**Kick-off memo: temperature screening kiosk robot**

Our customer runs entrance halls in clinics, offices and public buildings, and owns and repairs its own machines. It needs a kiosk with a friendly lit face, two screens and a camera that reads each visitor's temperature, checks a card or code, speaks the result and prints a ticket. We plan 200 a year. It is a mid-priced product.

**Use**
- Read 30 to 45 °C within 0.5 K, at 1 to 3 m. The installer sets the aim once, at least 25 degrees to each side and 10 degrees up and down, and it stays put.
- Existing content and spares fix the screens: 32 inch portrait (698 x 393 mm active) and 18.5 inch landscape touch (410 x 230 mm).
- Cards are 13.56 MHz, 85.6 x 54 mm. Ticket rolls are of the 58 mm class: 57 mm wide and 80 mm in diameter.
- Everything a visitor touches lies 500 to 1,550 mm above the floor.

**Place**
- Floor space 600 x 800 mm, height 1,900 mm, mass 65 kg at most.
- One person moves it a few times a month, over ramps of 1 in 12.
- Concrete floors, up to 5 mm out of level under the machine. Owners accept small drilled holes.
- Indoors, 10 to 30 °C, wiped daily with disinfectant.
- 230 V by a standard detachable lead, 150 W at most; wired network.

**Loads**
- Standing unfixed, it survives a 10 degree tilt.
- In public use it survives a 150 N push at camera height from any side, and 150 N leaning on the touch screen.
- An open service door takes 100 N by hand without bending.

**Service**
- Hall staff change paper and clean the machine without reaching 230 V. The customer's technicians replace failed units on site.

We have sheet metal, welding, machining and coating in house, and regular suppliers for castings, forgings, mouldings, printed parts, profiles, glass, timber, rubber and electronics.

# The design

**What tips it over**

The camera must look over the screens, so its tilt axis ends up 1,620 mm above the floor. A 150 N push there makes 150 × 1.62 = 243 N m. I estimate 48 to 55 kg and reckon with the lighter, 471 N, with the centre of mass about 640 mm up.

To resist the push by weight alone, the feet would have to stand 243 / 471 = 0.52 m either side of centre. That is over a metre of width, and the brief allows 600 mm. On feet 203 mm from centre, ballast would have to bring the weight to 243 / 0.203 = 1,200 N, about 120 kg against a limit of 65. So in public places the kiosk is bolted down, and the base can be as narrow as the screens allow: 456 mm, under a 505 mm fascia.

Two M8 drop-in anchors stand 185 mm either side of centre, abreast of the centre of mass. From the side, one bolt carries (243 − 96) / 0.388 = 380 N, and an anchor holds 2.5 kN. The anchors travel clamped under the floor plate, and wing nuts draw the kiosk down by hand.

**Rolling and standing**

A powered base would need a battery and obstacle sensing for a few moves a month. Four 50 mm swivel castors do the job, each rated 40 kg for a share of 12 to 14 kg. The rear pair has pedal brakes.

Castors change their stance as they swivel, so the kiosk stands on four M10 feet instead. These come down 20 mm to the floor and have 8 mm more for levelling. A key from the door spins them, and a spanner in the floor gap sets them.

**One bent face for two screens**

Both screens in one plane, leaning 15 degrees, would put the top of the touch glass at 1,523 mm. That is barely inside the limit, and hands would push almost straight back. I bend the fascia instead: 839 mm at 15 degrees for the portrait screen, then a 440 mm desk at 45 degrees. The touch glass now ends at 1,417 mm. The reader strip lies just above the knee.

The fascia is 3 mm aluminium welded into a 5 x 47.5 mm aluminium rim. About 3.5 m of rim weighs 2.2 kg; in steel it would weigh 6.5 kg, high up. The rim bends round the corners on its thin side. At the knee it would have to bend edgewise, so two pieces cut from plate go there.

The glasses are 3 mm thick, taped to aluminium ledges and sealed all round with silicone against spills and disinfectant. With 150 N in the middle of the touch glass, it sags 0.176 × 150 × 231² / (70,000 × 3³) = 0.75 mm. The panel lies 4.7 mm behind it.

Eighteen bent brackets clamp the two panels against foam. Ten brass pillars hold the fascia to the cabinet, by screws outside the side walls, where a technician reaches them from behind.

**A cabinet that welds itself straight**

A plastic shell on a frame would need very large moulds for 200 a year. I use 1.2 to 2 mm steel sheet on a 4 mm floor plate, laser cut, bent and welded, then powder coated. Tabs and slots with 0.2 mm play set the main pieces, which saves a large fixture. Two uprights tie the floor plate, two of the ribs and the back plate together.

The door is punched on the turret because it has louvres. An open pan twists under a hand, so a 20 x 15 mm tube runs inside it from end flange to end flange. A slotted stay stops it at 100 degrees.

**Head and camera**

No axis needs a motor, since aim is set once per site. For pan, an aluminium neck turns in an acetal collar. A 60 N wave washer gives roughly 60 × 0.2 × (14 + 15 mm) = 0.35 N m on its two faces. Gravity puts no torque on a vertical axis. For tilt, nylon washers are pressed on a steel yoke. A 0.4 kg camera that is 20 mm out of balance needs 0.08 N m; I expect about 0.5 N m of friction, still to be measured. Stops limit pan to 30 degrees each way and tilt to 15 degrees each side of level.

That friction holds the camera while it is aimed, but not against a cloth: 0.35 / 0.05 = 7 N sideways on the camera's face would turn it, and 0.5 / 0.05 = 10 N up or down would tilt it. So each axis has a lock, which the installer tightens to 1 N m with a hexagon key from outside.

For pan, an M5 set screw in the back of the collar presses the spindle against the bore with 1 / (0.2 × 0.005) = 1,000 N. Acetal relaxes, so I reckon with half: 500 × 0.2 × 2 × 0.0125 = 2.5 N m, or 50 N at the camera's face. For tilt, an M4 screw clamps the sensor carrier to the yoke between steel washers with 1 / (0.2 × 0.004) = 1,250 N. The inner face alone holds 1,250 × 0.2 × 0.010 = 2.5 N m, again 50 N. This screw is also the tilt stop. The key reaches it by a small slot in the camera's side, milled after moulding to spare the tool a slide.

Two 3 mm steel posts carry the collar from rails behind the desk, so the plastic head bears none of the push. At the neck's foot the push makes 150 × 0.083 = 12.5 N m. The hollow spindle, 25 mm outside and 18 mm inside, sees 12,500 / 1,120 = 11 MPa.

The head and camera covers are four ABS mouldings. They have drafted walls, and their screws enter from behind. Tools are a lot to pay for at this volume, but visitors see these surfaces and staff wipe them daily. Small hidden or painted pieces, such as the light baffles and ticket chute, are printed in nylon and need no tool.

**Power, air and leads**

Branch currents at 12 V add up to 8.9 A, or 106 W, and the eyes add 7 W at 5 V. A bought 150 W supply covers this, with about 130 W from the mains. Two 80 mm fans move 64 m³/h each in free air. At half that flow, 130 W warms the air by 130 / 21 = 6 K. It enters low through filters with snap-on covers, and leaves by louvres in the door and slots behind the desk.

The mains inlet sits in a flame-retardant box. A sheathed cord runs from there to the supply, whose terminals lie under a screwed guard. All 12 V branches leave the control board by one plug family that no signal lead uses. The camera's two leads run down the neck's 18 mm bore, with slack for both axes, and part at couplers on the posts.

Screens, computer, readers, printer, supply, camera modules, fans, lock, castors and feet are bought.

**Building and repairing it**

The welded, coated cabinet gets its castors, feet, speakers, fans and port panel. Next come the tested electronics plate, printer and door. The fascia is built on a bench, cured, and screwed on from behind. The camera mast follows, then the head shell from behind and the face from in front.

The electronics plate is 260 mm wide and passes the 270 mm between jamb and opening once the door is off its pivots and stay. A broken glass is the poor case: its silicone must be cut and cured again, so the customer should stock a complete fascia.

**Check against the brief**

- Floor space: met, 505 x 684 mm over the pedals, of 600 x 800.
- Height: met, about 1,706 mm with the camera tilted up and the feet fully out, of 1,900.
- Mass: met by estimate, 48 to 55 kg of 65; it is to be weighed.
- Touch heights: met, 614 to 1,417 mm, within 500 to 1,550.
- Ramps: met by calculation. With the castors at their worst the kiosk tips at about 12 degrees; the ramp is 5, and its slope takes one person 55 × 9.81 / 12 = 45 N of push.
- Tilt on its feet: met by calculation, about 17 degrees against 10.
- Uneven floor: met, 8 mm of adjustment for 5.
- 150 N at the camera: the floor anchors hold it; posts, yoke, covers and the stops of pan and tilt are to be load tested. Unfixed, the kiosk bears only 60 to 70 N at 1.5 m.
- 150 N on the desk: the glass stays clear of the panel; its strength is to be tested. Leaning square on the middle of the glass can tip an unfixed kiosk (125 N m against 106), so bolting down is a condition of public use.
- 100 N on the open door: to be tested.
- Aim: range met, 30 and 15 degrees against 25 and 10. Staying put: not shown. The locks hold 50 N at the middle of the camera's face but 2.5 / 0.083 = 30 N at its rim, and I reckon with 20 to 30 N for a firm wipe; their friction is assumed, so they join the load test. Before release they need more torque, and the pan screw a metal thread. A harder push can still turn the camera, which must then be aimed again; the customer has yet to say if that will do.
- Temperature reading within 0.5 K: to be tested at 1 and 3 m, with the camera calibrated behind its window. The core alone is sold as within 0.5 K, which leaves nothing for window and distance: it takes a more exact core, or a black body in view.
- Power: met by calculation, 113 / 0.87 = 130 W of 150, through a C14 inlet.
- Wired network: met, by an RJ45 socket at the rear.
- Running at 30 °C: to be tested.
- Disinfectant: to be tested. The joints round glasses and reader strip are sealed, but alcohol can craze the acrylic. If the customer's wipes contain it, which is still to be asked, those pieces, the turned eye rings among them, must be hard-coated after cutting.
- Screens, cards and ticket rolls: met, 698 x 393 and 410 x 230 mm active, a 104 x 64 mm card pad, rolls of 57 x 80 mm.
- No 230 V within reach of hall staff: met, inlet box and supply guard come off only with a tool.
- Unit replacement on site: met for the electronics behind the door. It is to be tried for the display panels, whose fixings are thread-locked on aluminium studs, and is slow for the glasses; a spare fascia would cover both, once the customer agrees to stock it.
- Price: not costed. The four moulds are the first thing to question.

design.py (build123d, millimetres) builds the pieces and their assembly, and ends with product, the parts list, where each made piece names the folder of its shop programs. Its other words: bodies: what moves as one, the first standing still; joins: how the copies of a body hold; joints: a tree, each at 0 in the pose drawn; stops: copies that meet at the end of a range; loops: pins that close a linkage; rolls: how it runs on the floor; cables: drawn only; order: each copy with the way it comes from, and how far; show: about six seconds of the product at work; along: threaded on before the wire is fixed; carries: the load of its use; yearly: how many are made in a year; spec: the ratings, loads, sizes and flows of such a product; drives: what moves each axis. Part 1 of 5:

FILE: design.py
"""Temperature screening kiosk robot: a steel cabinet on castors, a fascia with two screens, a head with lit eyes and a pan and tilt camera."""

import functools
import math

from build123d import *


# Cabinet
WALL_T, STEEL_T = 1.2, 1.5  # the cabinet's skin, and the sheet inside it; every bend's inside radius is one thickness
SKIRT_Z = 20  # floor gap
BASE_W, BASE_D = 456, 580
CORNER_R = 40  # front corners
TAPER = 3  # the side walls lean in
REAR_LEAN = 8  # the rear wall leans forward
WELD_GAP = 0.1
FLOOR_T = 4
GRILLE_X, GRILLE_Z = 86, 254
GRILLE_HOLE, GRILLE_PITCH, GRILLE_RINGS = 4, 7, 3
RIB_H, RIB_LEG = 40, 16
RIBS = {"lower": (-120, 400), "middle": (-120, 900), "upper": (-60, 1050)}  # y of the web, z of its middle
MAST_RAIL, MAST_RAIL_RUN = (30, 16), (210, 432)  # web and legs; from and to, up the desk: they carry the head past the rear wall
TOP_RIB, TOP_RIB_AT = (40, 22), 230  # it holds down the rails' lower ends
REAR_FOOT, REAR_LEG, REAR_LEG_SHORT = 46, 18, 30  # the wall starts above the brake pedals; its flanges stop short of its ends
TAB, TAB_PLAY, FLOOR_TAB_X = 16, 0.2, 80  # tabs and slots set the pieces for welding; the floor plate's go into the rear wall
UPRIGHT_X, UPRIGHT_Y, UPRIGHT_LEG, UPRIGHT_TAB = 142, (-160, -138), 12, 656  # two uprights tie floor plate, ribs and back plate together; its tab, up the lower face
PANEL_TABS, DESK_TABS = (340, 700), (80, 280)  # the side walls' tabs in the back plate

# Fascia: a lower face and a desk, joined by a knee
FASCIA_W, FASCIA_D, FASCIA_R = 505, 47.5, 30
FOOT_Y, FOOT_Z = -365, 315  # its lower front edge
PANEL_LEAN, PANEL_L = 15, 839
DESK_LEAN, DESK_L = 45, 440
KNEE_R = 130
FACE_T = 3
RIM_T, RIM_NOSE, RIM_HEEL = 5, 4, 1.5  # the rim profile, with its front and rear edge radii
SEAM_AT = 76  # up the desk; the rim has a second seam as far below the knee, as its profile will not bend edgewise
BACK_GAP = 1  # round the back plate
GLASS_W, GLASS_R, GLASS_T = 450, 10, 3
GLASS_PLAY = 1  # round both glasses and the reader strip, filled with silicone
LARGE_AT, LARGE_GLASS_H = 405, 754  # its middle, up the lower face
SMALL_AT, SMALL_GLASS_H = 274, 276  # its middle, up the desk
LARGE_ACTIVE, SMALL_ACTIVE = (392.9, 698.4), (409.8, 230.4)  # 32 and 18.5 inch panels
LCD_W, LARGE_LCD_H, SMALL_LCD_H, LCD_T = 430, 727, 255, 13
STRIP_AT, STRIP_H, STRIP_R = 76, 72, 12
PAD_X, PAD_W, PAD_H, PAD_T = 147, 104, 64, 2
SENSOR_X, SENSOR_D = 118, 17
SCANNER_X, SCANNER_W = 167, 35
WINDOW_LEDGE = 1.5  # of the strip, under the two panes
LAND_LEG = 28  # the desk land's flange carries the reader strip
TOUCH_X, TAIL_AT, TAIL_SLOT = 75, 141.5, (20, 5)  # the touch controller; the glass's tail passes tape and land just below the panel
MIC_AT, MIC_PITCH, MIC_PORT = 424, 40, 3.5
MIC_GASKET, MIC_SPACER = (24, 11), 2  # the foam is squeezed to the height of a stud's flange and its spacer
MIC_VENT = (8, 0.2)  # a membrane behind each port
TAPE_T, LAND_T, LAND_W = 0.5, 1.5, 488
GASKET_T, GASKET_SET, GASKET_W = 4, 2.7, 8  # foam, free and squeezed
STUD_X = 236  # studs on the back of the face
PANEL_STUDS, DESK_STUDS = (110, 405, 700), (190, 358)
PANEL_END_X, DESK_END_X = 120, 195  # brackets at the lower and upper edge of each panel
BRACKET_W, BRACKET_FOOT, BRACKET_WEB, BRACKET_LIP = 30, 8, 19, 33  # from the stud
READER_BRIDGE_W, READER_BRIDGE_X, READER_DEEP, READER_WINDOW = 56, 220, 32, (180, 30)
READER_SCREW_Y = 16
VENT_X, VENT_L, VENT_W, VENT_PITCH, VENT_COUNT, VENT_TOP = 226, 30, 6, 42, 7, 400  # slots behind the desk
PANEL_HATCH, DESK_HATCH = (320, 140, 750), (250, 48, 205)  # service openings of the back plate: width, from, to; the lower narrows with the walls

# Door and fittings in the rear wall
DOOR_W, DOOR_H, DOOR_AT, DOOR_DEEP, DOOR_T, DOOR_GAP = 280, 760, 720, 17.5, 1.2, 2
HINGE_IN, HINGE_DEEP = 14, 12  # the pivots, from the door's edge and face
DOOR_END_DEEP = 25  # its top and bottom flanges: the lower one carries the stay's pull to the stiffener
DOOR_RANGE, DOOR_FLOAT, DOOR_SHIMS = 100, 3, 2  # room under the upper sill; none to four shims, chosen to suit, leave 1 or less of end play
DOOR_PIVOT_L = 10  # its shoulder spans the bush and 5 of room
STIFFENER, STIFFENER_X, STIFFENER_L, STIFFENER_MITRE = (20, 15, 1.2), 106, 756, 3  # a tube from flange to flange keeps the door from twisting
SILL_T, SILL_FOOT, SILL_LEG = 2, 18, 44
SILL_TAB, SILL_TAB_X, SILL_EAR = 12, 152, 18  # a tab at each end sets the sill in the rear wall for welding; the depth of the ear that it stands on
STAY_T, STAY_W, STAY_SLOT, STAY_ARM, STAY_STUD_DEEP, STAY_PIN_DEEP = 2, 14, 5.4, 100, 10, 33
STAY_PIN_L, STAY_PAD = 10, (5.2, 12, 3.2)  # a spring washer presses the stay between two nylon pads
JAMB_FOOT, JAMB_BACK, JAMB_LIP, JAMB_GRIP = 16, 3, 17, 22
DOOR_FOAM, CAM_LAP = 4, 10  # soft open-cell polyurethane, 4 kPa, which the door's flange squeezes to 3; the cam behind the jamb
LOUVRE_L, LOUVRE_W, LOUVRE_H, LOUVRE_X, LOUVRE_PITCH, LOUVRE_ROWS, LOUVRE_AT = 80, 12, 5, 52, 24, 8, 240
DOOR_STUD = (75, -215)
FAN_X, FAN_AT = GRILLE_X, 236  # in line with the speakers, which go in through the fans' holes
PORT_W, PORT_H, PORT_AT, PORT_OPENING, PORT_SCREWS = 220, 84, 125, (186, 62), (206, 68)
INLET_X, LAN_X, USB_X, BUTTON_X = 58, 2, -36, -72
PORT_HOLE = 22.2  # M22 panel sockets
INLET_BOX, INLET_BOX_X, INLET_BOX_WALL, INLET_BOX_BOSS, INLET_GLAND = (70, 58, 80), 56, 2, 9, (2, 14)  # it shuts in the inlet's tabs
PORT_STUDS = ((29, 19, -90), (83, -19, 90), (-17, 22, 180))  # earth studs, x, y and the way of the lead: inlet, cord to the supply, cabinet
LOWER_RIB_STUDS = (-40, 0, 40)  # to the electronics plate, the door and the port panel
PLATE_STUD, RIB_STUD, FASCIA_STUD, EARTH_PAD = (-114, 75), (-70, 0), (105, 124), (24, 14, 3)  # the other earth studs; the fascia's stands in a pad

# Castors and feet
FRONT_CASTOR, REAR_CASTOR = (170, -210), (150, 248)  # the rear pair stands 20 further in, so that its pedals swing clear of the skirt
FRONT_LEVELLER, REAR_LEVELLER = (197, -270), (209, 186)  # screwed down where it is parked, and up behind the skirt to roll it
LEVELLER_LIFT = 8  # past the floor gap: it lifts the wheels clear, and levels the cabinet

# Floor fixing. On its feet alone it bears a push of 70 N at 1.5 m, so it is bolted down wherever the public can reach it:
# the two anchors, which travel on their bolts, are set in the floor, the bolts are run down into them, and the wing nuts draw it onto its feet.
ANCHOR_AT, ANCHOR_HOLE = (185, -40), 12  # abreast of the centre of mass; the hole allows 2 of error in drilling the floor

# Side unit: the delivery pocket of the ticket printer
CHUTE_Y, CHUTE_Z, CHUTE_W, CHUTE_H, CHUTE_PROUD = -33, 644, 133, 80, 4
POCKET_W, POCKET_H, POCKET_AT = 102, 38, -10.5
CHUTE_BEVEL, CHUTE_LIP = 3, (6, 2.5)  # of its upper edge; the lip over the pocket, high and proud
CHUTE_WALL = 2.5
CHUTE_BODY, CHUTE_SCREWS, TICKET_SLOT, TICKET_AT = (118, 66, 40), (110, 44), (62, 3), 3  # 58 mm paper
PRINTER_BRIDGE_X, PRINTER_FOOT_X, PRINTER_STUDS = 63, 90, (162, 36)

# Electronics plate and boards
PLATE_W, PLATE_H, PLATE_LEG, PLATE_SCREW_X = 260, 540, 14, 100
PLATE_NOTCH, PLATE_GRIP, PLATE_GRIP_AT = (120, 34), (200, 56), 465  # round the lower rib's earth studs; a hand hole
PLATE_WEB, SUPPLY_WINDOW = 16, (96, 56)  # left round the air hole behind each large board; the air hole behind the supply's tray
STANDOFF_H, PCB_T = 8, 1.6
TRAY_H, TRAY_SCREW_X, TRAY_SCREW_Y, TRAY_POCKET = 128, -65, 57, 8  # the supply is screwed from below, so it comes out on a tray
TRAY_END, TRAY_FLANGE, TRAY_GLAND, TRAY_OUTLET, TRAY_OUTLET_D = 122, 36, (-32, 21), (2, 21), 14  # its flange: 230 V comes in by a gland, 12 V leaves by a bushing
GUARD_RUN, GUARD_W, GUARD_H, GUARD_SCREW_X = (54, 119), 100, 32, 92  # over the supply's terminals
SUPPLY_AT, CONTROL_AT, AMPLIFIER_AT, COMPUTER_AT = (-20, 104), (40, 240), (-82, 240), (0, 370)
CONTROL_SIZE, AMPLIFIER_SIZE, COMPUTER_SIZE, BOARD_EDGE = (150, 76), (64, 60), (146, 102), 4  # the last is a 3.5 inch board
MIC_BOARD, MIC_BOARD_DROP = (150, 24), 5
SOCKET_PITCH, SOCKET_H = 2.5, 10  # JST XH, for signals: each kind of lead has its own number of ways
VH, VH_PITCH, VH_HOLE, VH_H = "VH", 3.96, 1.7, 16.5  # JST VH, two ways, for every 12 V lead and no other
CONTROL_SOCKETS = {"J2": (-56, 31, VH), "J3": (-42, 31, VH), "J4": (-28, 31, VH), "J5": (16, 31, VH), "J6": (45, 31, VH), "J7": (58, 31, VH), "J8": (-56, -31, VH), "J9": (-28, -31, VH),
                   "J11": (-12, 31, 4), "J12": (31, 31, 3)}  # x, y, and VH or the ways of an XH
CONTROL_INLET, INLET_PITCH = (40, -31), 7.5
AMPLIFIER_SOCKETS = {"J1": (14, 24, VH), "J2": (-8.5, 24, 5), "J3": (-10, -24, 2), "J4": (10, -24, 2)}
EYE_SOCKET_X, EYE_SOCKET_Y, SIDE_SOCKET = 4, 9, (14, 7)  # in and out, side entry: length with its plug, height
MIC_SOCKET = (20, -6, 6)

# Head
HEAD_LEAN, HEAD_W, HEAD_H, HEAD_D, HEAD_WALL = 10, 288, 103, 92, 3
HEAD_TAPER, HEAD_DRAFT = 9, 1.5  # its flanks, and its crown and foot, close in toward the back
HEAD_HEEL, HEAD_CREASE, HEAD_GAP = 6, 20, 0.5  # radii at its back, and its gap to the desk
HEAD_SIDE_R, HEAD_WAIST, HEAD_SHOULDER_R, HEAD_CROWN_R = 230, -8, 60, 900
LOBE_L, LOBE_T, LOBE_R = 95, 33, 30  # it runs on down the back of the desk
VISOR_T, VISOR_FOOT = 3, 0.9  # its lower edge clears the nose of the rim
EYE_X, EYE_Y, EYE_D, PUPIL_D = 58, 51, 68, 52
GLINT_Y, GLINT_D, PUPIL_DOT = 19, 5, 3
EYE_FLANGE_D, EYE_FLANGE_T, EYE_BORE, BAFFLE_H, EYE_SCREW_X = 73, 2, 46, 7, 41
EYE_LAMPS, EYE_LAMP_R = 12, 29
TONGUE_X, TONGUE_T = 45, 4.3  # the head front fills the crown ahead of the neck
FRONT_SCREW_X, FRONT_SCREW_Y, FRONT_BOSS_H = 114, 16, 12
HOOD_SCREW_X, HOOD_SCREW_Y, HOOD_TAB = 44, 48, 20
HEAD_SCREW_X, HEAD_SCREW_AT, HEAD_CABLE_AT = 45, (370, 424), 400

# Neck and pan bearing
PAN_Y, PAN_Z = 229, 1537  # the neck's foot
NECK_FOOT_D, NECK_FOOT_H, NECK_D, NECK_FLARE_H, NECK_BLADE, NECK_BLEND = 76, 1.5, 58, 18, 30, 4
NECK_CHIN, NECK_LEDGE = 3.5, 7  # where the front and the rear flat end; the bezel dips over the front one
NECK_H, NECK_BORE, NECK_SCREW_X, NECK_SINK, NECK_SINK_D = 48, 18, 20, 24, 8
SPINDLE_D, SPINDLE_PLAY, SPINDLE_END = 25, 0.08, 3
PAD_GAP = 0.5  # under the neck
THRUST_D, SHELF_Z, SOCKET_FOOT, SOCKET_SCREW_R, SOCKET_SINK = 32, -25, (34, 4), 23, 6
PAN_RANGE, PAN_STOP_R, PAN_PIN, PAN_PIN_OUT = 30, 28.5, (3, 10), 4.5
PAN_LOCK_Z, PAN_LOCK_L = -12, 25  # a set screw in the back of the collar, between the stop's slot and the head's crown
DUST_RING, DUST_RING_T, DUST_SEAT = (72, 65), 2, 0.9  # foam, squeezed to 1.4
POST_T, POST_SHELF_X, POST_X, POST_FOOT_X, POST_Y, POST_FOOT, POST_DEEP = 3, 9, 30, 55, (-25, 27), (360, 438), 28
COUPLER_Z, NETWORK_COUPLER, POWER_COUPLER = -92, (16, 16, 50), (8, 8, 26)  # on the posts, with their plugs in: here the camera parts from the harness

# Camera
TILT_Z, CAMERA_LEAN, TILT_RANGE = 83, 10, 15  # above the neck's foot; as set, it looks up; its range lies each side of level
CAMERA_D, CAMERA_FRONT, CAMERA_REAR, CAMERA_REAR_D, CAMERA_HEEL, CAMERA_WALL = 138, 50, -60, 120, 36, 2.5
BEZEL_H, BEZEL_R, BEZEL_LIP = 10, 5, (1.4, 3)
TRIM_D, WINDOW_D, WINDOW_T = 106, 102, 3
LENS_X, LENS_D, LENS_ISLAND = 20.5, 17, 21
LIGHT_Y, LIGHT_D = -25, 16
CELL_Y, CELL_SLOT = 30, (18, 9)
CAMERA_VENTS, CAMERA_VENT = 30, (31, 54, 3)  # from and to radius, width
NECK_SLOT_R = 2  # the belly slot's corners, which clear the blade's edges at both tilt stops
SHORT_VENT = 38  # three end at this radius, short of the screws' wells
YOKE_T, YOKE_X, YOKE_W, YOKE_TOP = 3, 32, 28, 9
CARRIER_T, CARRIER_Z, CARRIER_R, CAMERA_SCREW_R = 3, 27, 15, 47
TILT_STOP_R, MODULE_SCREW, LEAD_HOLE = 10, 7.5, 8
TILT_KEY_SLOT = (10, 4.5)  # in the camera's side: a 3 mm key reaches the tilt lock at every tilt
ENCODER_W, ENCODER_HOLES, ENCODER_PILLAR, ENCODER_SINK = 38, 32, 50, (50, 50, 20)  # it hangs behind the carrier, its heat sink at the vents

# Holes
CLEAR = {2: 2.4, 3: 3.4, 4: 4.5, 5: 5.5, 6: 6.6, 10: 11}  # a screw between two welded pieces takes the next size up
SLOT_RUN = 3  # what a slot gives for setting
CLINCH_HOLE = {3: 4.2, 4: 5.4, 5: 6.4, 6: 8.7}  # of nuts and standoffs; a clinch stud's hole is its thread's size
SEAT_D, SEAT_L = 7.1, 8  # the M4 clinch standoffs that shoulder screws stand in
INSERT_D, INSERT_L, INSERT_HOLE = 4, 6, 3.8  # M3 heat-set inserts
STUD_HOLE, STUD_FLANGE = 7, 0.8  # round the flange of a weld stud; that flange's height
FIT, CUT_FIT = 0.1, 0.15  # each side of a glued seat, and of one for a laser-cut piece

# Mouldings
DRAFT, SEAM = 1, 0.2
BOSS_D, WELL_D, WELL_WALL = 8, 7, 1.8  # round an insert


def sin(angle):
    return math.sin(math.radians(angle))


def cos(angle):
    return math.cos(math.radians(angle))


def tan(angle):
    return math.tan(math.radians(angle))


def at(frame, x=0, y=0, z=0):
    return (frame * Pos(x, y, z)).position


def way(frame, x=0, y=0, z=1):
    return at(frame, x, y, z) - at(frame)


def grid(width, height):
    return [(x * width / 2, y * height / 2) for y in (-1, 1) for x in (-1, 1)]


def half_width(z):
    """The cabinet's outer half width at a height."""
    return BASE_W / 2 - (z - SKIRT_Z) * tan(TAPER)


def inner_width(z):
    return half_width(z) - WALL_T / cos(TAPER)


def board_holes(size):
    return grid(size[0] - 2 * BOARD_EDGE, size[1] - 2 * BOARD_EDGE)


LOW = (Align.CENTER, Align.CENTER, Align.MIN)
HIGH = (Align.CENTER, Align.CENTER, Align.MAX)
BOTH = (-1, 1)
FLIP, OVER = Rot(180, 0, 0), Rot(0, 180, 0)

# Frames: x across, y up the face, z out of it
FRONT = Pos(0, -BASE_D / 2, 0) * Rot(90, 0, 0)
RIGHT = Pos(BASE_W / 2, 0, SKIRT_Z) * Rot(0, 0, 90) * Rot(90 - TAPER, 0, 0)
LEFT = Rot(0, 0, 180) * RIGHT
REAR = Pos(0, BASE_D / 2, SKIRT_Z) * Rot(0, 0, 180) * Rot(90 - REAR_LEAN, 0, 0)
DOOR = REAR * Pos(0, DOOR_AT)
PORTS = REAR * Pos(0, PORT_AT, STEEL_T)
CHUTE_AT = (CHUTE_Y, (CHUTE_Z - SKIRT_Z) / cos(TAPER))
CHUTE = RIGHT * Pos(*CHUTE_AT)
RIB = {name: Pos(0, y, z) * Rot(0, 0, 180) * Rot(90, 0, 0) for name, (y, z) in RIBS.items()}
PLATE = RIB["lower"] * Pos(0, -RIB_H / 2)
PANEL = Pos(0, FOOT_Y, FOOT_Z) * Rot(90 - PANEL_LEAN, 0, 0)
KNEE_ANGLE = DESK_LEAN - PANEL_LEAN
KNEE = Pos(0, PANEL_L) * Rot(-KNEE_ANGLE, 0, 0)
DESK = PANEL * KNEE
HEAD = Pos(at(DESK, 0, DESK_L, -RIM_NOSE)) * Rot(90 - HEAD_LEAN, 0, 0)
PAN = Pos(0, PAN_Y, PAN_Z)
TILT = PAN * Pos(0, 0, TILT_Z)
CAMERA = TILT * Rot(90 - CAMERA_LEAN, 0, 0)
DESK_IN_HEAD = HEAD.inverse() * DESK
PAN_IN_HEAD = HEAD.inverse() * PAN
DESK_IN_PAN = PAN.inverse() * DESK

# Sizes that follow
TAB_SLOT = (WALL_T + 2 * TAB_PLAY, TAB + 2 * TAB_PLAY)
KNEE_RUN = KNEE_R * tan(KNEE_ANGLE / 2)
LAND_Z = -FACE_T - LAND_T  # the back of the glass lands
LCD_Z = LAND_Z - GASKET_SET  # the front of the panels
LCD_BACK = LCD_Z - LCD_T
PANEL_STUD_PLACES = [(s * STUD_X, y) for y in PANEL_STUDS for s in BOTH]
PANEL_END_STUDS = [(x, LARGE_AT + y) for x, y in grid(2 * PANEL_END_X, LARGE_LCD_H + 2 * STUD_X - LCD_W)]
DESK_END_STUDS = [(x, SMALL_AT + y) for x, y in grid(2 * DESK_END_X, SMALL_LCD_H + 2 * STUD_X - LCD_W)]
DESK_STUD_PLACES = [(s * STUD_X, y) for y in DESK_STUDS for s in BOTH]
READER_STUD_PLACES = [(x, STRIP_AT + y) for x, y in grid(2 * STUD_X, 2 * READER_SCREW_Y)]
MIC_STUD_PLACES = [(s * MIC_PITCH, MIC_AT) for s in BOTH]  # each between two microphones
MIC_XS = [(k - 1.5) * MIC_PITCH for k in range(4)]
READER_SCREWS = [(x, s * READER_SCREW_Y) for x in (-PAD_X, SENSOR_X, SCANNER_X) for s in BOTH]
HEAD_SCREWS = [(s * HEAD_SCREW_X, y) for y in HEAD_SCREW_AT for s in BOTH]
HINGE_X = DOOR_W / 2 - HINGE_IN
SILL_SEATS = [*((s * HINGE_X, -HINGE_DEEP) for s in BOTH), (0, -STAY_PIN_DEEP)]
JAMB_X = -DOOR_W / 2 - DOOR_GAP - JAMB_BACK
STAY_X = HINGE_X - STAY_ARM
STAY_SHUT, STAY_OPEN = (Vector(0, 0, -STAY_PIN_DEEP) - at(Pos(HINGE_X, 0, -HINGE_DEEP) * Rot(0, angle, 0), -STAY_ARM, 0, HINGE_DEEP - STAY_STUD_DEEP)
                        for angle in (0, DOOR_RANGE))  # from the stay's stud on the door to its pin on the sill
LOUVRES = [(s * LOUVRE_X, LOUVRE_AT + (k - (LOUVRE_ROWS - 1) / 2) * LOUVRE_PITCH) for s in BOTH for k in range(LOUVRE_ROWS)]
PLATE_SCREWS = [(s * PLATE_SCREW_X, y) for y in (RIB_H / 2, PLATE_H - RIB_H / 2) for s in BOTH]
BOARD_SCREWS = [(x + u, y + v) for (x, y), size in ((CONTROL_AT, CONTROL_SIZE), (AMPLIFIER_AT, AMPLIFIER_SIZE), (COMPUTER_AT, COMPUTER_SIZE)) for u, v in board_holes(size)]
TRAY_HOLES = [(x, s * TRAY_SCREW_Y) for x in (TRAY_SCREW_X, GUARD_SCREW_X) for s in BOTH]
TRAY_SCREWS = [(SUPPLY_AT[0] + x, SUPPLY_AT[1] + y) for x, y in TRAY_HOLES]
INLET_BOX_SCREWS = [(s * ((INLET_BOX[0] - INLET_BOX_BOSS) / 2 - 1), s * ((INLET_BOX[1] - INLET_BOX_BOSS) / 2 - 1)) for s in BOTH]
HEAD_FRONT = -VISOR_T - HEAD_WALL  # inside of the head's front wall
EYE_BOARD_Z = HEAD_FRONT - EYE_FLANGE_T - BAFFLE_H
EYE_SCREWS = [(s * EYE_X + k * EYE_SCREW_X, EYE_Y) for s in BOTH for k in BOTH]
FRONT_SEATS = [Pos(s * FRONT_SCREW_X, FRONT_SCREW_Y, HEAD_FRONT - FRONT_BOSS_H) for s in BOTH]
HOOD_SCREWS = [(s * HOOD_SCREW_X, HOOD_SCREW_Y) for s in BOTH]
SOCKET_END = SHELF_Z - SOCKET_FOOT[1]
SOCKET_SCREWS = [(SOCKET_SCREW_R * cos(a), SOCKET_SCREW_R * sin(a)) for a in (45, 135, 225, 315)]
CAMERA_SCREWS = [(CAMERA_SCREW_R * cos(a), CAMERA_SCREW_R * sin(a)) for a in (90, 210, 330)]
MODULE_SCREWS = [*((x * LENS_X, y * MODULE_SCREW) for x in BOTH for y in BOTH), *((x * MODULE_SCREW, y) for y in (LIGHT_Y, CELL_Y) for x in BOTH)]
ENCODER_SCREWS = grid(ENCODER_HOLES, ENCODER_HOLES)
CAMERA_SEATS = [Pos(x, y, CARRIER_Z) for x, y in CAMERA_SCREWS]
BEZEL_FLOOR, CAMERA_RIM = CAMERA_FRONT - WINDOW_T, CAMERA_FRONT - BEZEL_H
APEX_Z = (BASE_D / 2 + SKIRT_Z * tan(REAR_LEAN) - at(DESK, z=-FASCIA_D).Y + at(DESK, z=-FASCIA_D).Z * tan(DESK_LEAN)) / (tan(DESK_LEAN) + tan(REAR_LEAN)) - 2 * WELD_GAP  # the rear wall meets the desk

# Bought parts, as sold
CASTOR_D, CASTOR_W, CASTOR_H, CASTOR_OFF = 50, 20, 70, 23  # wheel, tread, height, trail
CASTOR_PL, CASTOR_PT, CASTOR_HX, CASTOR_HOLE = 60, 2, 48, 6.2  # plate and bolt holes
CASTOR_HUB, CASTOR_AXLE, CASTOR_T, CASTOR_RACE, CASTOR_RH = 25, 6, 2, 40, 8
PEDAL_AT = (-CASTOR_OFF - 0.2 * CASTOR_D, 0, 0.99 * CASTOR_D - CASTOR_H + 6)  # its rivet in the fork
LEVELLER_D, LEVELLER_H, LEVELLER_RIM, LEVELLER_HEX, LEVELLER_M, LEVELLER_L = 30, 20, 5, 10, 10, 80  # base, and the stud above it
LEVELLER_AF, LEVELLER_KEY, FOOT_NUT_H = 17, (5, 6), 30  # the socket in the stud's top; DIN 6334
ANCHOR_M, ANCHOR_D, ANCHOR_L, ANCHOR_LIP, ANCHOR_THREAD, ANCHOR_GRIP = 8, 10, 30, (12, 1), 13, 11  # drop-in anchor, for a 10 mm hole; how far its bolt is screwed in
ANCHOR_BOLT_L, ANCHOR_WASHER, BOLT_HEAD = 120, (8.4, 24, 2), (13, 5.3)  # ISO 7093; ISO 4017
WING_NUT_BOSS, WING_NUT_SPAN, WING_NUT_H, WING_T = (16, 12.8, 10.4), 40, 20.8, 3.2  # DIN 315
FLANGE_HEAD = (9.4, 0.8)  # ISO 7380-2, M4
SPEAKER_W, SPEAKER_DEEP, SPEAKER_CUT, SPEAKER_PITCH, SPEAKER_HOLE = 52, 32, 48, 42, 3.4
SPEAKER_TRAY, SPEAKER_MAG, SPEAKER_MAG_T, SPEAKER_MAG_ID, SPEAKER_PLATE, SPEAKER_RING_T = 18, 40, 8, 20, 3, 6
FAN_S, FAN_T, FAN_P, FAN_HOLE, FAN_FL, FAN_BORE, FAN_HUB, FAN_BLADES, FAN_ARM = 80, 25, 71.5, 4.3, 4, 76.4, 35, 7, 3
FAN_SCREW_CLEAR, FILTER_EAR = 6, 3
FILTER_S, FILTER_MAT, FILTER_REBATE, FILTER_WALL, FILTER_BARB = 84, 5, 1.3, 1, 0.4
SUPPLY_L, SUPPLY_W, SUPPLY_H, SUPPLY_STEP, SUPPLY_ENDS, SUPPLY_PITCH, SUPPLY_HOLES = 159, 97, 30, 17, 7, 9.5, (117, 77)
SUPPLY_SIDE = -SUPPLY_W / 2 + 3 + SUPPLY_ENDS * SUPPLY_PITCH / 2  # middle of its terminals
INLET_W, INLET_H, INLET_CORE, INLET_T, INLET_CUT_W, INLET_CUT_H, INLET_SCREW_X = 50, 51.5, 31, 3, 27.5, 47.5, 20
INLET_PINS_Y, INLET_SWITCH_Y, INLET_BEHIND, INLET_TAB_L = -13.5, 14, 24, 8
RECEPTACLE = (3.8, 6.6, 19)  # for a 4.8 x 0.8 tab, with its sleeve
GLAND_M, GLAND_PITCH, GLAND_THREAD, GLAND_H, GLAND_BORE, GLAND_HOLE, CORD_D = 12, 1.5, 8, 22, 6.6, 12.2, 6
LOCK_D, LOCK_FLAT, LOCK_L, LOCK_HEAD, LOCK_HEAD_H, LOCK_PLUG, LOCK_CAM, LOCK_CAM_W, LOCK_CAM_T, LOCK_OFFSET = 19, 16, 20, 23, 2.5, 13, 35, 16, 2, 2
CAM_RAMP = (5, 1.5)  # its run-up edges: run and rise
BUTTON_BARREL, BUTTON_HEAD, BUTTON_D, BUTTON_TRAVEL, BUTTON_DEEP = 16, 18, 12, 2.5, 26
PORT_DEEP = 30  # network and USB sockets
GROMMET_HOLE, GROMMET_BORE, GROMMET_OD, GROMMET_F = 25, 19, 31, 2
PIVOT_D, PIVOT_L = 5, 6  # shoulder screw 5 x 6, M4
BUSH_OD, BUSH_L, BUSH_FLANGE, BUSH_T = 7, 5, 11, 1
WASHER_T, SPRING_WASHER_T, PIVOT_SHIM_T = 1, 0.5, 0.3  # M5; the shim leaves the spring washer a gap of 0.7, and is chosen to suit
M4_WASHER = (4.3, 9, 0.8)
WAVE_OD, WAVE_ID, WAVE_T, WAVE_HIGH, SHIM_T = 35, 25.3, 0.4, 1.2, 0.5
CIRCLIP_T, CIRCLIP_SLOT, CIRCLIP_GROOVE, CIRCLIP_LUG = 1.2, 1.3, 23.9, 4.4  # DIN 471, 25 x 1.2
PILLAR_L, PILLAR_AF, PILLAR_THREAD = 40, 7, 10
LUG_T, LUG_L, LUG_BARREL = 0.75, 17, 4.3
CARD_READER, SCANNER_BODY, SENSOR_BODY = (76, 48), (46, 44), (24, 44)
PRINTER_BODY, PRINTER_FLANGE, ROLL_D, ROLL_W, ROLL_CORE, ROLL_DEEP = (84, 56, 48), 2, 80, 57, 12, 110
ROLL_NUT_AT, ROLL_NUT = 24, (6.5, 11.5)  # the spindle's shoulder; collar and height of the knurled nut that keeps the roll on
PRINTER_PORTS = {"usb": -12, "power": 12}
MODULE_W, MODULE_H, MODULE_LENS = 21, 12, 14
CLAMP_W, CLAMP_H, LANE = 64, 9, 6  # flat cable clamp; the cables lie side by side in it
PANEL_BOARD, PANEL_SOCKET_H, SECOND_SOCKET = (44, 50), 6, 14  # on the back of each panel
UPPER_PORTS = ("scanner", "sensor", "touch", "small", "camera", "antenna", "large", "microphones", "card")
COMPUTER_PORTS = {name: ((k - 4) * 14, 42) for k, name in enumerate(UPPER_PORTS)}
COMPUTER_PORTS |= {name: (x, -42) for name, x in (("printer", -58), ("audio", -44), ("usb", -28), ("network", -10), ("power", 12), ("serial", 28), ("button", 44))}
COMPUTER_PORTS |= {"large dimmer": (60, 24), "small dimmer": (66, 8)}
ENCODER_PORTS = {"thermal": (-13, 0), "visible": (13, 0), "light": (8, -12), "cell": (0, 14), "network": (3, 4), "power": (-3, 4)}
ENCODER_SOCKET_H = 5
SCREW_HEADS = {"cap": {3: (5.5, 3), 4: (7, 4)}, "button": {3: (5.7, 1.65), 4: (7.6, 2.2), 5: (9.5, 2.75), 6: (10.5, 3.3)}, "pan": {2: (4, 1.6), 3: (5.6, 2.4), 4: (8, 3.1)}}  # diameter, height
NUTS = {3: (5.5, 2.4, 4), 4: (7, 3.2, 5), 5: (8, 4.7, 6.2), 10: (16, 8.4, 11.4)}  # across flats, height, height with a nylon ring
PITCH = {2: 0.4, 3: 0.5, 4: 0.7, 5: 0.8, 8: 1.25, 10: 1.5}
CLINCH_NUTS = {4: (7.9, 2), 5: (8.7, 2), 6: (11, 4)}  # diameter, height

CASTOR_PLACES = [(s * x, y) for x, y in (FRONT_CASTOR, REAR_CASTOR) for s in BOTH]
CASTOR_BOLTS = [(x + u, y + v) for x, y in CASTOR_PLACES for u, v in grid(CASTOR_HX, CASTOR_HX)]
LEVELLER_PLACES = [(s * x, y) for x, y in (FRONT_LEVELLER, REAR_LEVELLER) for s in BOTH]
ANCHOR_PLACES = [(s * ANCHOR_AT[0], ANCHOR_AT[1]) for s in BOTH]
FOOT_TRAVEL = SKIRT_Z + LEVELLER_LIFT
SILL_YS = (-DOOR_H / 2 - BUSH_T, DOOR_H / 2 + BUSH_T + DOOR_FLOAT)  # the faces that the pivots stand on
LOCK_X = JAMB_X + JAMB_LIP + LOCK_CAM - CAM_LAP
ENCODER_Z = CARRIER_Z - ENCODER_PILLAR - PCB_T
SUPPLY_SCREWS = [(SUPPLY_AT[0] + x, SUPPLY_AT[1] + y) for x, y in grid(*SUPPLY_HOLES)]
GROOVE_Z = SOCKET_END - 2 * SHIM_T - WAVE_HIGH  # the neck's circlip holds the wave washer at its working height


# ---------------------------------------------------------------- sheet metal features


def strip(points, t, inside=None):
    """The section of a bent sheet: one face runs through the points, and the metal lies to their right."""
    points = [Vector(*p) for p in points]
    ways = [(b - a).normalized() for a, b in zip(points, points[1:])]
    rights = [Vector(w.Y, -w.X) for w in ways]
    with BuildSketch() as section:
        with BuildLine():
            for depth in (0, t):
                here = points[0] + rights[0] * depth
                for corner, before, after, right, then in zip(points[1:], ways, ways[1:], rights, rights[1:]):
                    setback = ((inside or t) + t * (before.cross(after).Z < 0)) * tan(before.get_angle(after) / 2)
                    start, end = corner - before * setback + right * depth, corner + after * setback + then * depth
                    Line(here, start)
                    TangentArc(start, end, tangent=before)
                    here = end
                Line(here, points[-1] + rights[-1] * depth)
            Line(points[0], points[0] + rights[0] * t)
            Line(points[-1], points[-1] + rights[-1] * t)
        make_face()
    return section.sketch


def flange(a, b, t, leg, angle=90):
    """A flange turned down from the edge a to b of a sheet that lies under z = 0, to the left of that edge."""
    a, b = Vector(*a), Vector(*b)
    along = (b - a).normalized()
    with BuildPart() as fold:
        with BuildSketch(Plane(a, along.cross(Vector(0, 0, 1)), -along)):
            add(strip([(-2 * t - 2, 0), (0, 0), (leg * cos(angle), -leg * sin(angle))], t))
        extrude(amount=-(b - a).length)
    return fold.part


def knee_sheet(depth, t, inset):
    """A sheet that follows the lower face, the knee and the desk at a depth, inset from the fascia's outline."""
    line = [(inset, -depth), (PANEL_L - depth * tan(KNEE_ANGLE / 2), -depth), tuple(at(KNEE, 0, DESK_L - inset, -depth))[1:]]
    with BuildPart() as sheet:
        with BuildSketch(Plane.YZ):
            add(strip(line, t, KNEE_R - depth - t))
        extrude(amount=FASCIA_W / 2 - inset, both=True)
        fillet(sheet.edges().filter_by(lambda e: abs(e.length - t) < 1e-6), FASCIA_R - inset)
    return sheet.part


def frame_sheet(outer, radius, inner, t):
    with BuildPart() as frame:
        with BuildSketch():
            RectangleRounded(*outer, radius)
            RectangleRounded(*inner, 1, mode=Mode.SUBTRACT)
        extrude(amount=t)
    return frame.part


def grown(size, by):
    return size[0] + 2 * by, size[1] + 2 * by


def arc_slot(radius, middle, half_angle, width, pin):
    """A round-ended slot in which a pin swings half_angle each way before it meets an end."""
    swing = half_angle - math.degrees((width - pin) / 2 / radius)
    with BuildSketch() as slot:
        with BuildLine(mode=Mode.PRIVATE) as path:
            CenterArc((0, 0), radius, middle - swing, 2 * swing)
        SlotArc(path.edges()[0], width)
    return slot.sketch


# ---------------------------------------------------------------- cabinet


def make_floor_plate():
    top = CASTOR_H + FLOOR_T
    half, front = inner_width(top) - WELD_GAP, -BASE_D / 2 + WALL_T + WELD_GAP
    rear = BASE_D / 2 - (top - SKIRT_Z) * tan(REAR_LEAN) - WALL_T / cos(REAR_LEAN) - WELD_GAP
    with BuildPart() as plate:
        with BuildSketch() as outline:
            with Locations((0, (front + rear) / 2)):
                Rectangle(2 * half, rear - front)
            fillet(outline.vertices().group_by(Axis.Y)[0], CORNER_R - WALL_T)
            with Locations(*[(s * FLOOR_TAB_X, rear) for s in BOTH]):
                Rectangle(TAB, 2 * (WALL_T + WELD_GAP))
            with Locations(*[(s * (UPRIGHT_X + (WALL_T - FLOOR_T) / 2), sum(UPRIGHT_Y) / 2) for s in BOTH]):  # each upright lies against its slot's outer side
                Rectangle(FLOOR_T, TAB + 2 * TAB_PLAY, mode=Mode.SUBTRACT)
            with Locations(*CASTOR_BOLTS):
                Circle(CLINCH_HOLE[6] / 2, mode=Mode.SUBTRACT)
            with Locations(*LEVELLER_PLACES):
                Circle(CLEAR[LEVELLER_M] / 2, mode=Mode.SUBTRACT)
            with Locations(*ANCHOR_PLACES):
                Circle(ANCHOR_HOLE / 2, mode=Mode.SUBTRACT)
        extrude(amount=FLOOR_T)
    return plate.part


def on_back(frame, up, depth=FASCIA_D + WELD_GAP):
    """The y and z of a point behind the back plate."""
    return tuple(at(frame, 0, up, -depth))[1:]


def back_tab(frame, up):
    """From the top down; its sloping ends lead into a slot of the back plate."""
    through = FASCIA_D - STEEL_T
    return [on_back(frame, up + TAB / 2), on_back(frame, up + TAB / 2 - 1, through), on_back(frame, up - TAB / 2 + 1, through), on_back(frame, up - TAB / 2)]


def side_wall(hand):
    """From the front corner back to the rear wall, and up along the back of the fascia."""
    depth, front = FASCIA_D + WELD_GAP, -BASE_D / 2 + CORNER_R
    knee = [at(PANEL * Pos(0, PANEL_L - KNEE_RUN, -KNEE_R) * Rot(-a, 0, 0), z=KNEE_R - depth) for a in (KNEE_ANGLE, KNEE_ANGLE / 2, 0)]
    foot_z = knee[2].Z - (knee[2].Y - front) / tan(PANEL_LEAN)
    apex_y = BASE_D / 2 - (APEX_Z - SKIRT_Z) * tan(REAR_LEAN)

    def flat(y, z):
        return hand * y, (z - SKIRT_Z) / cos(TAPER)

    def tabs(frame, places):
        return [flat(*corner) for up in places[::-1] for corner in back_tab(frame, up)]

    arc = [flat(p.Y, p.Z) for p in knee]
    with BuildPart() as wall:
        with BuildSketch():
            with BuildLine():
                Polyline(arc[2], *tabs(PANEL, PANEL_TABS), flat(front, foot_z), flat(front, SKIRT_Z), flat(BASE_D / 2, SKIRT_Z), flat(apex_y, APEX_Z), *tabs(DESK, DESK_TABS), arc[0])
                ThreePointArc(*arc)
            make_face()
        extrude(amount=WALL_T, dir=(0, 0, -1))
    return wall.part


def make_left_wall():
    return side_wall(-1)


def make_right_wall():
    with BuildPart() as wall:
        add(side_wall(1))
        with BuildSketch():
            with Locations(CHUTE_AT):
                RectangleRounded(*grown(CHUTE_BODY[:2], 0.5), 2)
        extrude(amount=-WALL_T, mode=Mode.SUBTRACT)
    return wall.part


def make_pedestal_front():
    top, deep = 700, 3 * CORNER_R
    with BuildPart() as form:  # the cabinet's front, cut off where it meets the back plate
        with BuildSketch():
            Polygon((-BASE_W / 2, SKIRT_Z), (BASE_W / 2, SKIRT_Z), (half_width(top), top), (-half_width(top), top), align=None)
        extrude(amount=-deep)
        fillet(form.edges().group_by(Axis.Z)[-1].sort_by(SortBy.LENGTH)[-2:], CORNER_R)
        split(bisect_by=Plane(FRONT.inverse() * PANEL).offset(-FASCIA_D - WELD_GAP), keep=Keep.BOTTOM)
    skin = form.faces().filter_by(lambda f: f.normal_at().Z > 0.1 and abs(f.normal_at().Y) < 0.1)
    with BuildPart() as front:
        thicken(skin, -WALL_T)
        with BuildSketch():
            with Locations(*[(s * GRILLE_X, GRILLE_Z) for s in BOTH]):
                Circle(GRILLE_HOLE / 2)
                for ring in range(1, GRILLE_RINGS + 1):
                    with PolarLocations(ring * GRILLE_PITCH, 6 * ring, start_angle=90):
                        Circle(GRILLE_HOLE / 2)
        extrude(amount=-WALL_T, mode=Mode.SUBTRACT)
    return front.part


def make_rear_wall():
    top = (APEX_Z - SKIRT_Z) / cos(REAR_LEAN) - WALL_T / tan(DESK_LEAN + REAR_LEAN)
    angle = math.degrees(math.acos(sin(TAPER) * sin(REAR_LEAN)))

    def edge(side, y, inset=0):
        return side * (inner_width(SKIRT_Z + y * cos(REAR_LEAN)) - inset), y

    low, high = REAR_FOOT + REAR_LEG_SHORT, top - REAR_LEG_SHORT
    with BuildPart() as wall:
        with BuildSketch():
            Polygon(edge(-1, REAR_FOOT), edge(1, REAR_FOOT), edge(1, top), edge(-1, top), align=None)
            for s in BOTH:  # bend reliefs
                Polygon(*[edge(s, low - 2, -1), edge(s, high + 2, -1), edge(s, high + 2, 4), edge(s, low - 2, 4)][::s], align=None, mode=Mode.SUBTRACT)
            with Locations(*[(s * FLOOR_TAB_X, (CASTOR_H + FLOOR_T / 2 - SKIRT_Z) / cos(REAR_LEAN) + WALL_T / 2 * tan(REAR_LEAN)) for s in BOTH]):
                Rectangle(*grown((TAB, FLOOR_T + WALL_T * tan(REAR_LEAN)), TAB_PLAY), mode=Mode.SUBTRACT)
            with Locations((0, DOOR_AT)):
                RectangleRounded(*grown((DOOR_W, DOOR_H), DOOR_GAP), 2, mode=Mode.SUBTRACT)
                with Locations(*[(s * SILL_TAB_X, y + side * SILL_T / 2) for y, side in zip(SILL_YS, BOTH) for s in BOTH]):
                    Rectangle(*grown((SILL_TAB, SILL_T), TAB_PLAY), mode=Mode.SUBTRACT)
            with Locations((0, PORT_AT)):
                RectangleRounded(*PORT_OPENING, 4, mode=Mode.SUBTRACT)
                with GridLocations(*PORT_SCREWS, 2, 2):
                    Circle(CLINCH_HOLE[4] / 2, mode=Mode.SUBTRACT)
            with Locations(*[(s * FAN_X, FAN_AT) for s in BOTH]):
                Circle(FAN_BORE / 2, mode=Mode.SUBTRACT)
                with GridLocations(FAN_P, FAN_P, 2, 2):
                    Circle(FAN_SCREW_CLEAR / 2, mode=Mode.SUBTRACT)
        extrude(amount=-WALL_T)
        add(flange(edge(1, low), edge(1, high), WALL_T, REAR_LEG, angle))
        add(flange(edge(-1, high), edge(-1, low), WALL_T, REAR_LEG, angle))
    return wall.part


def make_back_plate():
    with BuildPart() as plate:
        add(knee_sheet(FASCIA_D - STEEL_T, STEEL_T, RIM_T + BACK_GAP))
        for frame, lean, (width, low, high), taper, studs, tabs in ((Pos(), PANEL_LEAN, PANEL_HATCH, TAPER, PANEL_STUD_PLACES, PANEL_TABS),
                                                                    (KNEE, DESK_LEAN, DESK_HATCH, 0, DESK_STUD_PLACES, DESK_TABS)):
            with BuildSketch(Plane(frame).offset(-FASCIA_D)) as openings:
                with Locations((0, (low + high) / 2)):
                    Trapezoid(width, high - low, 90 - taper)
                fillet(openings.vertices(), 25)
                with Locations(*studs):
                    Circle(CLEAR[5] / 2)
                for s in BOTH:  # for the side walls' tabs
                    with Locations(*[(s * (half_width(at(PANEL * frame, 0, up, STEEL_T / 2 - FASCIA_D).Z) - WALL_T / 2), up) for up in tabs]):
                        Rectangle(*TAB_SLOT, rotation=s * TAPER * cos(lean))
            extrude(amount=STEEL_T, mode=Mode.SUBTRACT)
        with BuildSketch(Plane.XY.offset(-FASCIA_D)):
            with Locations(*[(s * UPRIGHT_X, UPRIGHT_TAB) for s in BOTH]):
                Rectangle(*TAB_SLOT)
        extrude(amount=STEEL_T, mode=Mode.SUBTRACT)
        with BuildSketch(Plane(KNEE).offset(-FASCIA_D)):
            with Locations(*[(s * VENT_X, VENT_TOP - k * VENT_PITCH) for s in BOTH for k in range(VENT_COUNT)]):
                SlotOverall(VENT_L, VENT_W, rotation=90)
            with Locations(*HEAD_SCREWS):
                Circle(CLEAR[5] / 2)
            with Locations((0, HEAD_CABLE_AT)):
                Circle(GROMMET_HOLE / 2)
        extrude(amount=STEEL_T, mode=Mode.SUBTRACT)
    return plate.part


def channel(web, leg, long):
    """Along x, with the back of its web on z = 0."""
    with BuildPart() as bent:
        with BuildSketch(Plane.YZ):
            add(strip([(-web / 2, -leg), (-web / 2, 0), (web / 2, 0), (web / 2, -leg)], STEEL_T))
        extrude(amount=long / 2, both=True)
    return bent.part


def cross_rib(name, studs):
    """A channel between the side walls, its ends cut to their lean."""
    z = RIBS[name][1]
    low, high = inner_width(z - RIB_H / 2) - WELD_GAP, inner_width(z + RIB_H / 2) - WELD_GAP
    with BuildPart() as rib:
        add(channel(RIB_H, RIB_LEG, 2 * low))
        with BuildSketch():
            Polygon((-low, -RIB_H / 2), (low, -RIB_H / 2), (high, RIB_H / 2), (-high, RIB_H / 2), align=None)
        extrude(amount=-RIB_LEG, mode=Mode.INTERSECT)
        for stud in studs:
            with Locations(stud):
                Hole(4 / 2)
    return rib.part


def plate_rib(name, studs=()):
    """It hangs on the uprights' tabs, and carries the electronics plate."""
    with BuildPart() as rib:
        add(cross_rib(name, studs))
        with BuildSketch():
            with GridLocations(2 * PLATE_SCREW_X, 0, 2, 1):
                Circle(CLINCH_HOLE[5] / 2)
            with GridLocations(2 * UPRIGHT_X, 0, 2, 1):
                Rectangle(*TAB_SLOT)
        extrude(amount=-STEEL_T, mode=Mode.SUBTRACT)
    return rib.part


def make_lower_rib():
    return plate_rib("lower", [(x, 0) for x in LOWER_RIB_STUDS])


def make_middle_rib():
    return plate_rib("middle")


def make_upper_rib():
    return cross_rib("upper", [RIB_STUD])


def make_upright():
    """Its x and y are the cabinet's y and z. It stands in the floor plate, a lug reaches into each of two ribs, and its top finds the back plate."""
    (front, rear), foot, bend = UPRIGHT_Y, CASTOR_H + FLOOR_T, 2 * WALL_T + 1
    y, z = on_back(PANEL, 0)
    tip, shoulder = [(edge, z + (edge - y) / tan(PANEL_LEAN)) for edge in (rear, front + bend)]
    with BuildPart() as upright:
        with BuildSketch():
            Polygon((front + bend, foot), (rear, foot), tip, *back_tab(PANEL, UPRIGHT_TAB), shoulder, align=None)
            with Locations(((front + rear) / 2, foot)):
                Rectangle(TAB, 2 * FLOOR_T)
            for web, middle in (RIBS["lower"], RIBS["middle"]):
                with Locations((rear, middle)):
                    Rectangle(web - STEEL_T - rear, RIB_H - 10, align=(Align.MIN, Align.CENTER))
                    Rectangle(web - rear, TAB, align=(Align.MIN, Align.CENTER))
        extrude(amount=-WALL_T)
        add(flange((front, shoulder[1] - 30), (front, foot + 5), WALL_T, UPRIGHT_LEG))
    return upright.part


def make_top_rib():
    """Under the back plate, from wall to wall."""
    return channel(*TOP_RIB, 2 * math.floor(inner_width(at(DESK, 0, TOP_RIB_AT + TOP_RIB[0] / 2, -FASCIA_D).Z)))


RAIL_AT = sum(MAST_RAIL_RUN) / 2


def make_mast_rail():
    """On the back plate, inside the fascia; a camera post is screwed to its clinch nuts."""
    with BuildPart() as rail:
        add(channel(*MAST_RAIL, MAST_RAIL_RUN[1] - MAST_RAIL_RUN[0]))
        with Locations(*[(up - RAIL_AT, 0) for up in HEAD_SCREW_AT]):
            Hole(CLINCH_HOLE[4] / 2)
    return rail.part


def make_door_sill():
    """Over and under the door; with a pivot hole at each end and one for the stay's pin in the middle, one piece serves both places."""
    relief = WALL_T + 2 * SILL_T + 2
    with BuildPart() as sill:
        with BuildSketch(Plane.YZ):
            add(strip([(-SILL_FOOT, -WALL_T), (0, -WALL_T), (0, -SILL_LEG)], SILL_T))
        extrude(amount=DOOR_W / 2, both=True)
        with BuildSketch(Plane.XZ):  # the ears stay in the leg's plane, clear of its bend
            with Locations((0, -relief)):
                Rectangle(2 * SILL_TAB_X + SILL_TAB, SILL_EAR - relief, align=(Align.CENTER, Align.MAX))
            with GridLocations(2 * SILL_TAB_X, 0, 2, 1):
                Rectangle(SILL_TAB, SILL_EAR, align=(Align.CENTER, Align.MAX))
        extrude(amount=SILL_T)
        with BuildSketch(Plane.XZ):
            with Locations(*SILL_SEATS):
                Circle(SEAT_D / 2)
        extrude(amount=SILL_T, mode=Mode.SUBTRACT)
    return sill.part

def make_door_stay():
    """It swings on the door's stud and drags between the pads on the sill's pin, where the far end of its slot stops the door."""
    near, far = STAY_SHUT.length - SLOT_RUN, STAY_OPEN.length - (STAY_SLOT - PIVOT_D) / 2
    with BuildPart() as stay:
        with BuildSketch():
            SlotCenterPoint(((far + SLOT_RUN) / 2, 0), (0, 0), STAY_W)
            SlotCenterPoint(((near + far) / 2, 0), (far, 0), STAY_SLOT, mode=Mode.SUBTRACT)
            Circle(STAY_SLOT / 2, mode=Mode.SUBTRACT)
        extrude(amount=STAY_T)
    return stay.part


def make_door_jamb():
    """The door shuts on its lip, and the lock's cam turns behind it."""
    with BuildPart() as jamb:
        with BuildSketch(Plane.XZ):
            add(strip([(-JAMB_FOOT, -WALL_T), (0, -WALL_T), (0, STEEL_T - JAMB_GRIP), (JAMB_LIP, STEEL_T - JAMB_GRIP)], STEEL_T))
        extrude(amount=DOOR_H / 2 - 10, both=True)
    return jamb.part


def make_door_strip():
    with BuildPart() as foam:
        Box(JAMB_LIP - 4, DOOR_H - 24, DOOR_FOAM, align=LOW)
    return foam.part


def louvre():
    with BuildPart() as hood:
        with BuildSketch(Plane.YZ):
            Polygon((-LOUVRE_W / 2, 0), (LOUVRE_W / 2, 0), (-LOUVRE_W / 2, LOUVRE_H), align=None)
        extrude(amount=LOUVRE_L / 2, both=True)
        with BuildSketch(Plane.XZ):
            Trapezoid(LOUVRE_L, LOUVRE_H, 45, align=(Align.CENTER, Align.MIN))
        extrude(amount=LOUVRE_W, both=True, mode=Mode.INTERSECT)
    return hood.part


DOOR_NOTCH, DOOR_RELIEF = 2 * DOOR_T + 1, 3.8  # the bend relief at each corner: from the edges, and from the face
DOOR_CORNER = DOOR_T + 2 * WELD_GAP  # past it, the flanges run on to meet; each corner is then welded shut and ground, and is drawn as folded


def make_door():
    """A pan whose corners pass a hand's push from flange to flange."""
    x, y = DOOR_W / 2, DOOR_H / 2
    u, v = x - DOOR_NOTCH, y - DOOR_NOTCH
    hood = louvre()
    with BuildPart() as door:
        with BuildSketch():
            Rectangle(2 * u, 2 * v)
        extrude(amount=-DOOR_T)
        for s in BOTH:
            add(flange((s * x, -s * v), (s * x, s * v), DOOR_T, DOOR_DEEP))
            add(flange((s * u, s * y), (-s * u, s * y), DOOR_T, DOOR_END_DEEP))
        with Locations((0, 0, -DOOR_RELIEF)):
            with GridLocations(DOOR_W - DOOR_T, 0, 2, 1):
                Box(DOOR_T, DOOR_H - 2 * DOOR_CORNER, DOOR_DEEP - DOOR_RELIEF, align=HIGH)
            with GridLocations(0, DOOR_H - DOOR_T, 1, 2):
                Box(DOOR_W - 2 * DOOR_CORNER, DOOR_T, DOOR_END_DEEP - DOOR_RELIEF, align=HIGH)
        with BuildSketch():
            with Locations((LOCK_X, 0)):
                Circle(LOCK_D / 2 + 0.1)
                Rectangle(2 * LOCK_D, LOCK_FLAT + 0.2, mode=Mode.INTERSECT)
            with Locations(DOOR_STUD):
                Circle(4 / 2)
        extrude(amount=-DOOR_T, mode=Mode.SUBTRACT)
        with BuildSketch(Plane.XZ):
            with Locations((HINGE_X, -HINGE_DEEP)):
                Circle(BUSH_OD / 2)
        extrude(amount=y, both=True, mode=Mode.SUBTRACT)
        with Locations(Pos(STAY_X, -y, -STAY_STUD_DEEP) * Rot(90, 0, 0)):
            Cylinder(5 / 2, DOOR_T, align=HIGH, mode=Mode.SUBTRACT)
        with Locations(*LOUVRES):
            add(hood)
            with Locations((0, 0, -DOOR_T)):
                add(hood, mode=Mode.SUBTRACT)
    return door.part


def make_door_stiffener():
    """Stitched to the skin, and welded on three sides to each end flange; its ends lean back from the flanges' bends."""
    wide, deep, wall = STIFFENER
    with BuildPart() as tube:
        with BuildSketch(Plane.XZ):
            RectangleRounded(wide, deep, 2 * wall)
            RectangleRounded(wide - 2 * wall, deep - 2 * wall, wall, mode=Mode.SUBTRACT)
        extrude(amount=DOOR_H / 2, both=True)
        for s in BOTH:
            split(bisect_by=Plane((0, s * STIFFENER_L / 2, 0), z_dir=(0, s * cos(STIFFENER_MITRE), sin(STIFFENER_MITRE))), keep=Keep.BOTTOM)
    return tube.part


def make_port_panel():
    with BuildPart() as panel:
        with BuildSketch():
            RectangleRounded(PORT_W, PORT_H, 5)
            with GridLocations(*PORT_SCREWS, 2, 2):
                Circle(CLEAR[4] / 2, mode=Mode.SUBTRACT)
            with Locations((INLET_X, 0)):
                RectangleRounded(INLET_CUT_W, INLET_CUT_H, 1.5, mode=Mode.SUBTRACT)  # IEC C14 module
                with GridLocations(2 * INLET_SCREW_X, 0, 2, 1):
                    Circle(CLEAR[3] / 2, mode=Mode.SUBTRACT)
            with Locations((LAN_X, 0), (USB_X, 0)):
                Circle(PORT_HOLE / 2, mode=Mode.SUBTRACT)
            with Locations((BUTTON_X, 0)):
                Circle(BUTTON_BARREL / 2 + 0.1, mode=Mode.SUBTRACT)
            with Locations(*[stud[:2] for stud in PORT_STUDS]):
                Circle(4 / 2, mode=Mode.SUBTRACT)
            with Locations(*[(INLET_BOX_X + x, y) for x, y in INLET_BOX_SCREWS]):
                Circle(CLEAR[3] / 2, mode=Mode.SUBTRACT)
        extrude(amount=-STEEL_T)
    return panel.part


def make_inlet_box():
    """Behind the port panel, round all that is live there; the cord leaves by a gland in its floor."""
    *size, deep = INLET_BOX
    with BuildPart() as box:
        with BuildSketch():
            RectangleRounded(*size, 3)
        extrude(amount=-deep)
        chamfer(box.edges().group_by(Axis.Z)[0], 0.5)
        with BuildSketch():
            RectangleRounded(*grown(size, -INLET_BOX_WALL), 1)
            with Locations(*INLET_BOX_SCREWS):
                RectangleRounded(INLET_BOX_BOSS, INLET_BOX_BOSS, 2, mode=Mode.SUBTRACT)
        extrude(amount=INLET_BOX_WALL - deep, mode=Mode.SUBTRACT)
        with Locations(*INLET_BOX_SCREWS):
            Hole(2.3 / 2, 10)  # for 2.9 tapping screws
        with Locations(INLET_GLAND):
            Hole(GLAND_HOLE / 2 + FIT)
    return box.part


def make_electronics_plate():
    with BuildPart() as plate:
        with BuildSketch(Plane.XZ):
            add(strip([(PLATE_W / 2, PLATE_LEG), (PLATE_W / 2, 0), (-PLATE_W / 2, 0), (-PLATE_W / 2, PLATE_LEG)], STEEL_T))
        extrude(amount=PLATE_H, dir=(0, 1, 0))
        with Locations(*PLATE_SCREWS):
            Hole(CLEAR[6] / 2)
        with Locations(*BOARD_SCREWS):
            Hole(CLINCH_HOLE[3] / 2)
        with Locations(*TRAY_SCREWS):
            Hole(CLINCH_HOLE[4] / 2)
        with Locations(*SUPPLY_SCREWS):
            Hole(TRAY_POCKET / 2)  # round the heads of the supply's screws
        with Locations(PLATE_STUD):
            Hole(4 / 2)
        with BuildSketch():
            RectangleRounded(PLATE_NOTCH[0], 2 * PLATE_NOTCH[1], 8)
            with Locations((0, PLATE_GRIP_AT)):
                SlotOverall(*PLATE_GRIP)
            for place, size in ((CONTROL_AT, CONTROL_SIZE), (COMPUTER_AT, COMPUTER_SIZE)):
                with Locations(place):
                    RectangleRounded(*grown(size, -PLATE_WEB), 8)
            with Locations(SUPPLY_AT):
                RectangleRounded(*SUPPLY_WINDOW, 8)
        extrude(amount=STEEL_T, mode=Mode.SUBTRACT)
    return plate.part


def make_supply_tray():
    with BuildPart() as tray:
        with BuildSketch(Plane.XZ):
            add(strip([(TRAY_END, TRAY_FLANGE), (TRAY_END, 0), (-SUPPLY_L / 2, 0)], WALL_T))
        extrude(amount=TRAY_H / 2, both=True)
        fillet(tray.edges().filter_by(lambda e: abs(e.length - WALL_T) < 1e-6), 4)
        with GridLocations(*SUPPLY_HOLES, 2, 2):
            Hole(CLEAR[3] / 2)
        with Locations(*TRAY_HOLES):
            Hole(CLEAR[4] / 2)
        with BuildSketch(Plane.YZ.offset(TRAY_END)):
            with Locations(TRAY_GLAND):
                Circle(GLAND_HOLE / 2)
            with Locations(TRAY_OUTLET):
                Circle(TRAY_OUTLET_D / 2)
        extrude(amount=-WALL_T, mode=Mode.SUBTRACT)
    return tray.part


def make_supply_guard():
    """A top hat from the supply's case to the tray's flange; it comes off only with a tool."""
    start, end = GUARD_RUN
    half = [(TRAY_H / 2, 0), (GUARD_W / 2, 0), (GUARD_W / 2, GUARD_H)]
    with BuildPart() as guard:
        with BuildSketch(Plane.YZ.offset(start)):
            add(strip([*half, *((-y, z) for y, z in half[::-1])], WALL_T))
        extrude(amount=end - start)
        with Locations(*TRAY_HOLES[2:]):
            Hole(CLEAR[4] / 2)
    return guard.part


def make_speaker_ring():
    """It holds the cone clear of the grille and seals it to the wall."""
    with BuildPart() as ring:
        with BuildSketch():
            RectangleRounded(SPEAKER_PITCH + 14, SPEAKER_PITCH + 14, 7)
            Circle(SPEAKER_CUT / 2 - 0.5, mode=Mode.SUBTRACT)
        extrude(amount=-SPEAKER_RING_T)
        with Locations((0, 0, -SPEAKER_RING_T)):
            Cylinder(SPEAKER_W / 2, 1.2, align=LOW, mode=Mode.SUBTRACT)  # for the card ring on the cone's edge
        with GridLocations(SPEAKER_PITCH, SPEAKER_PITCH, 2, 2):
            CounterBoreHole(CLEAR[3] / 2 + 0.2, STUD_HOLE / 2 - 0.5, STUD_FLANGE + 0.5)
    return ring.part
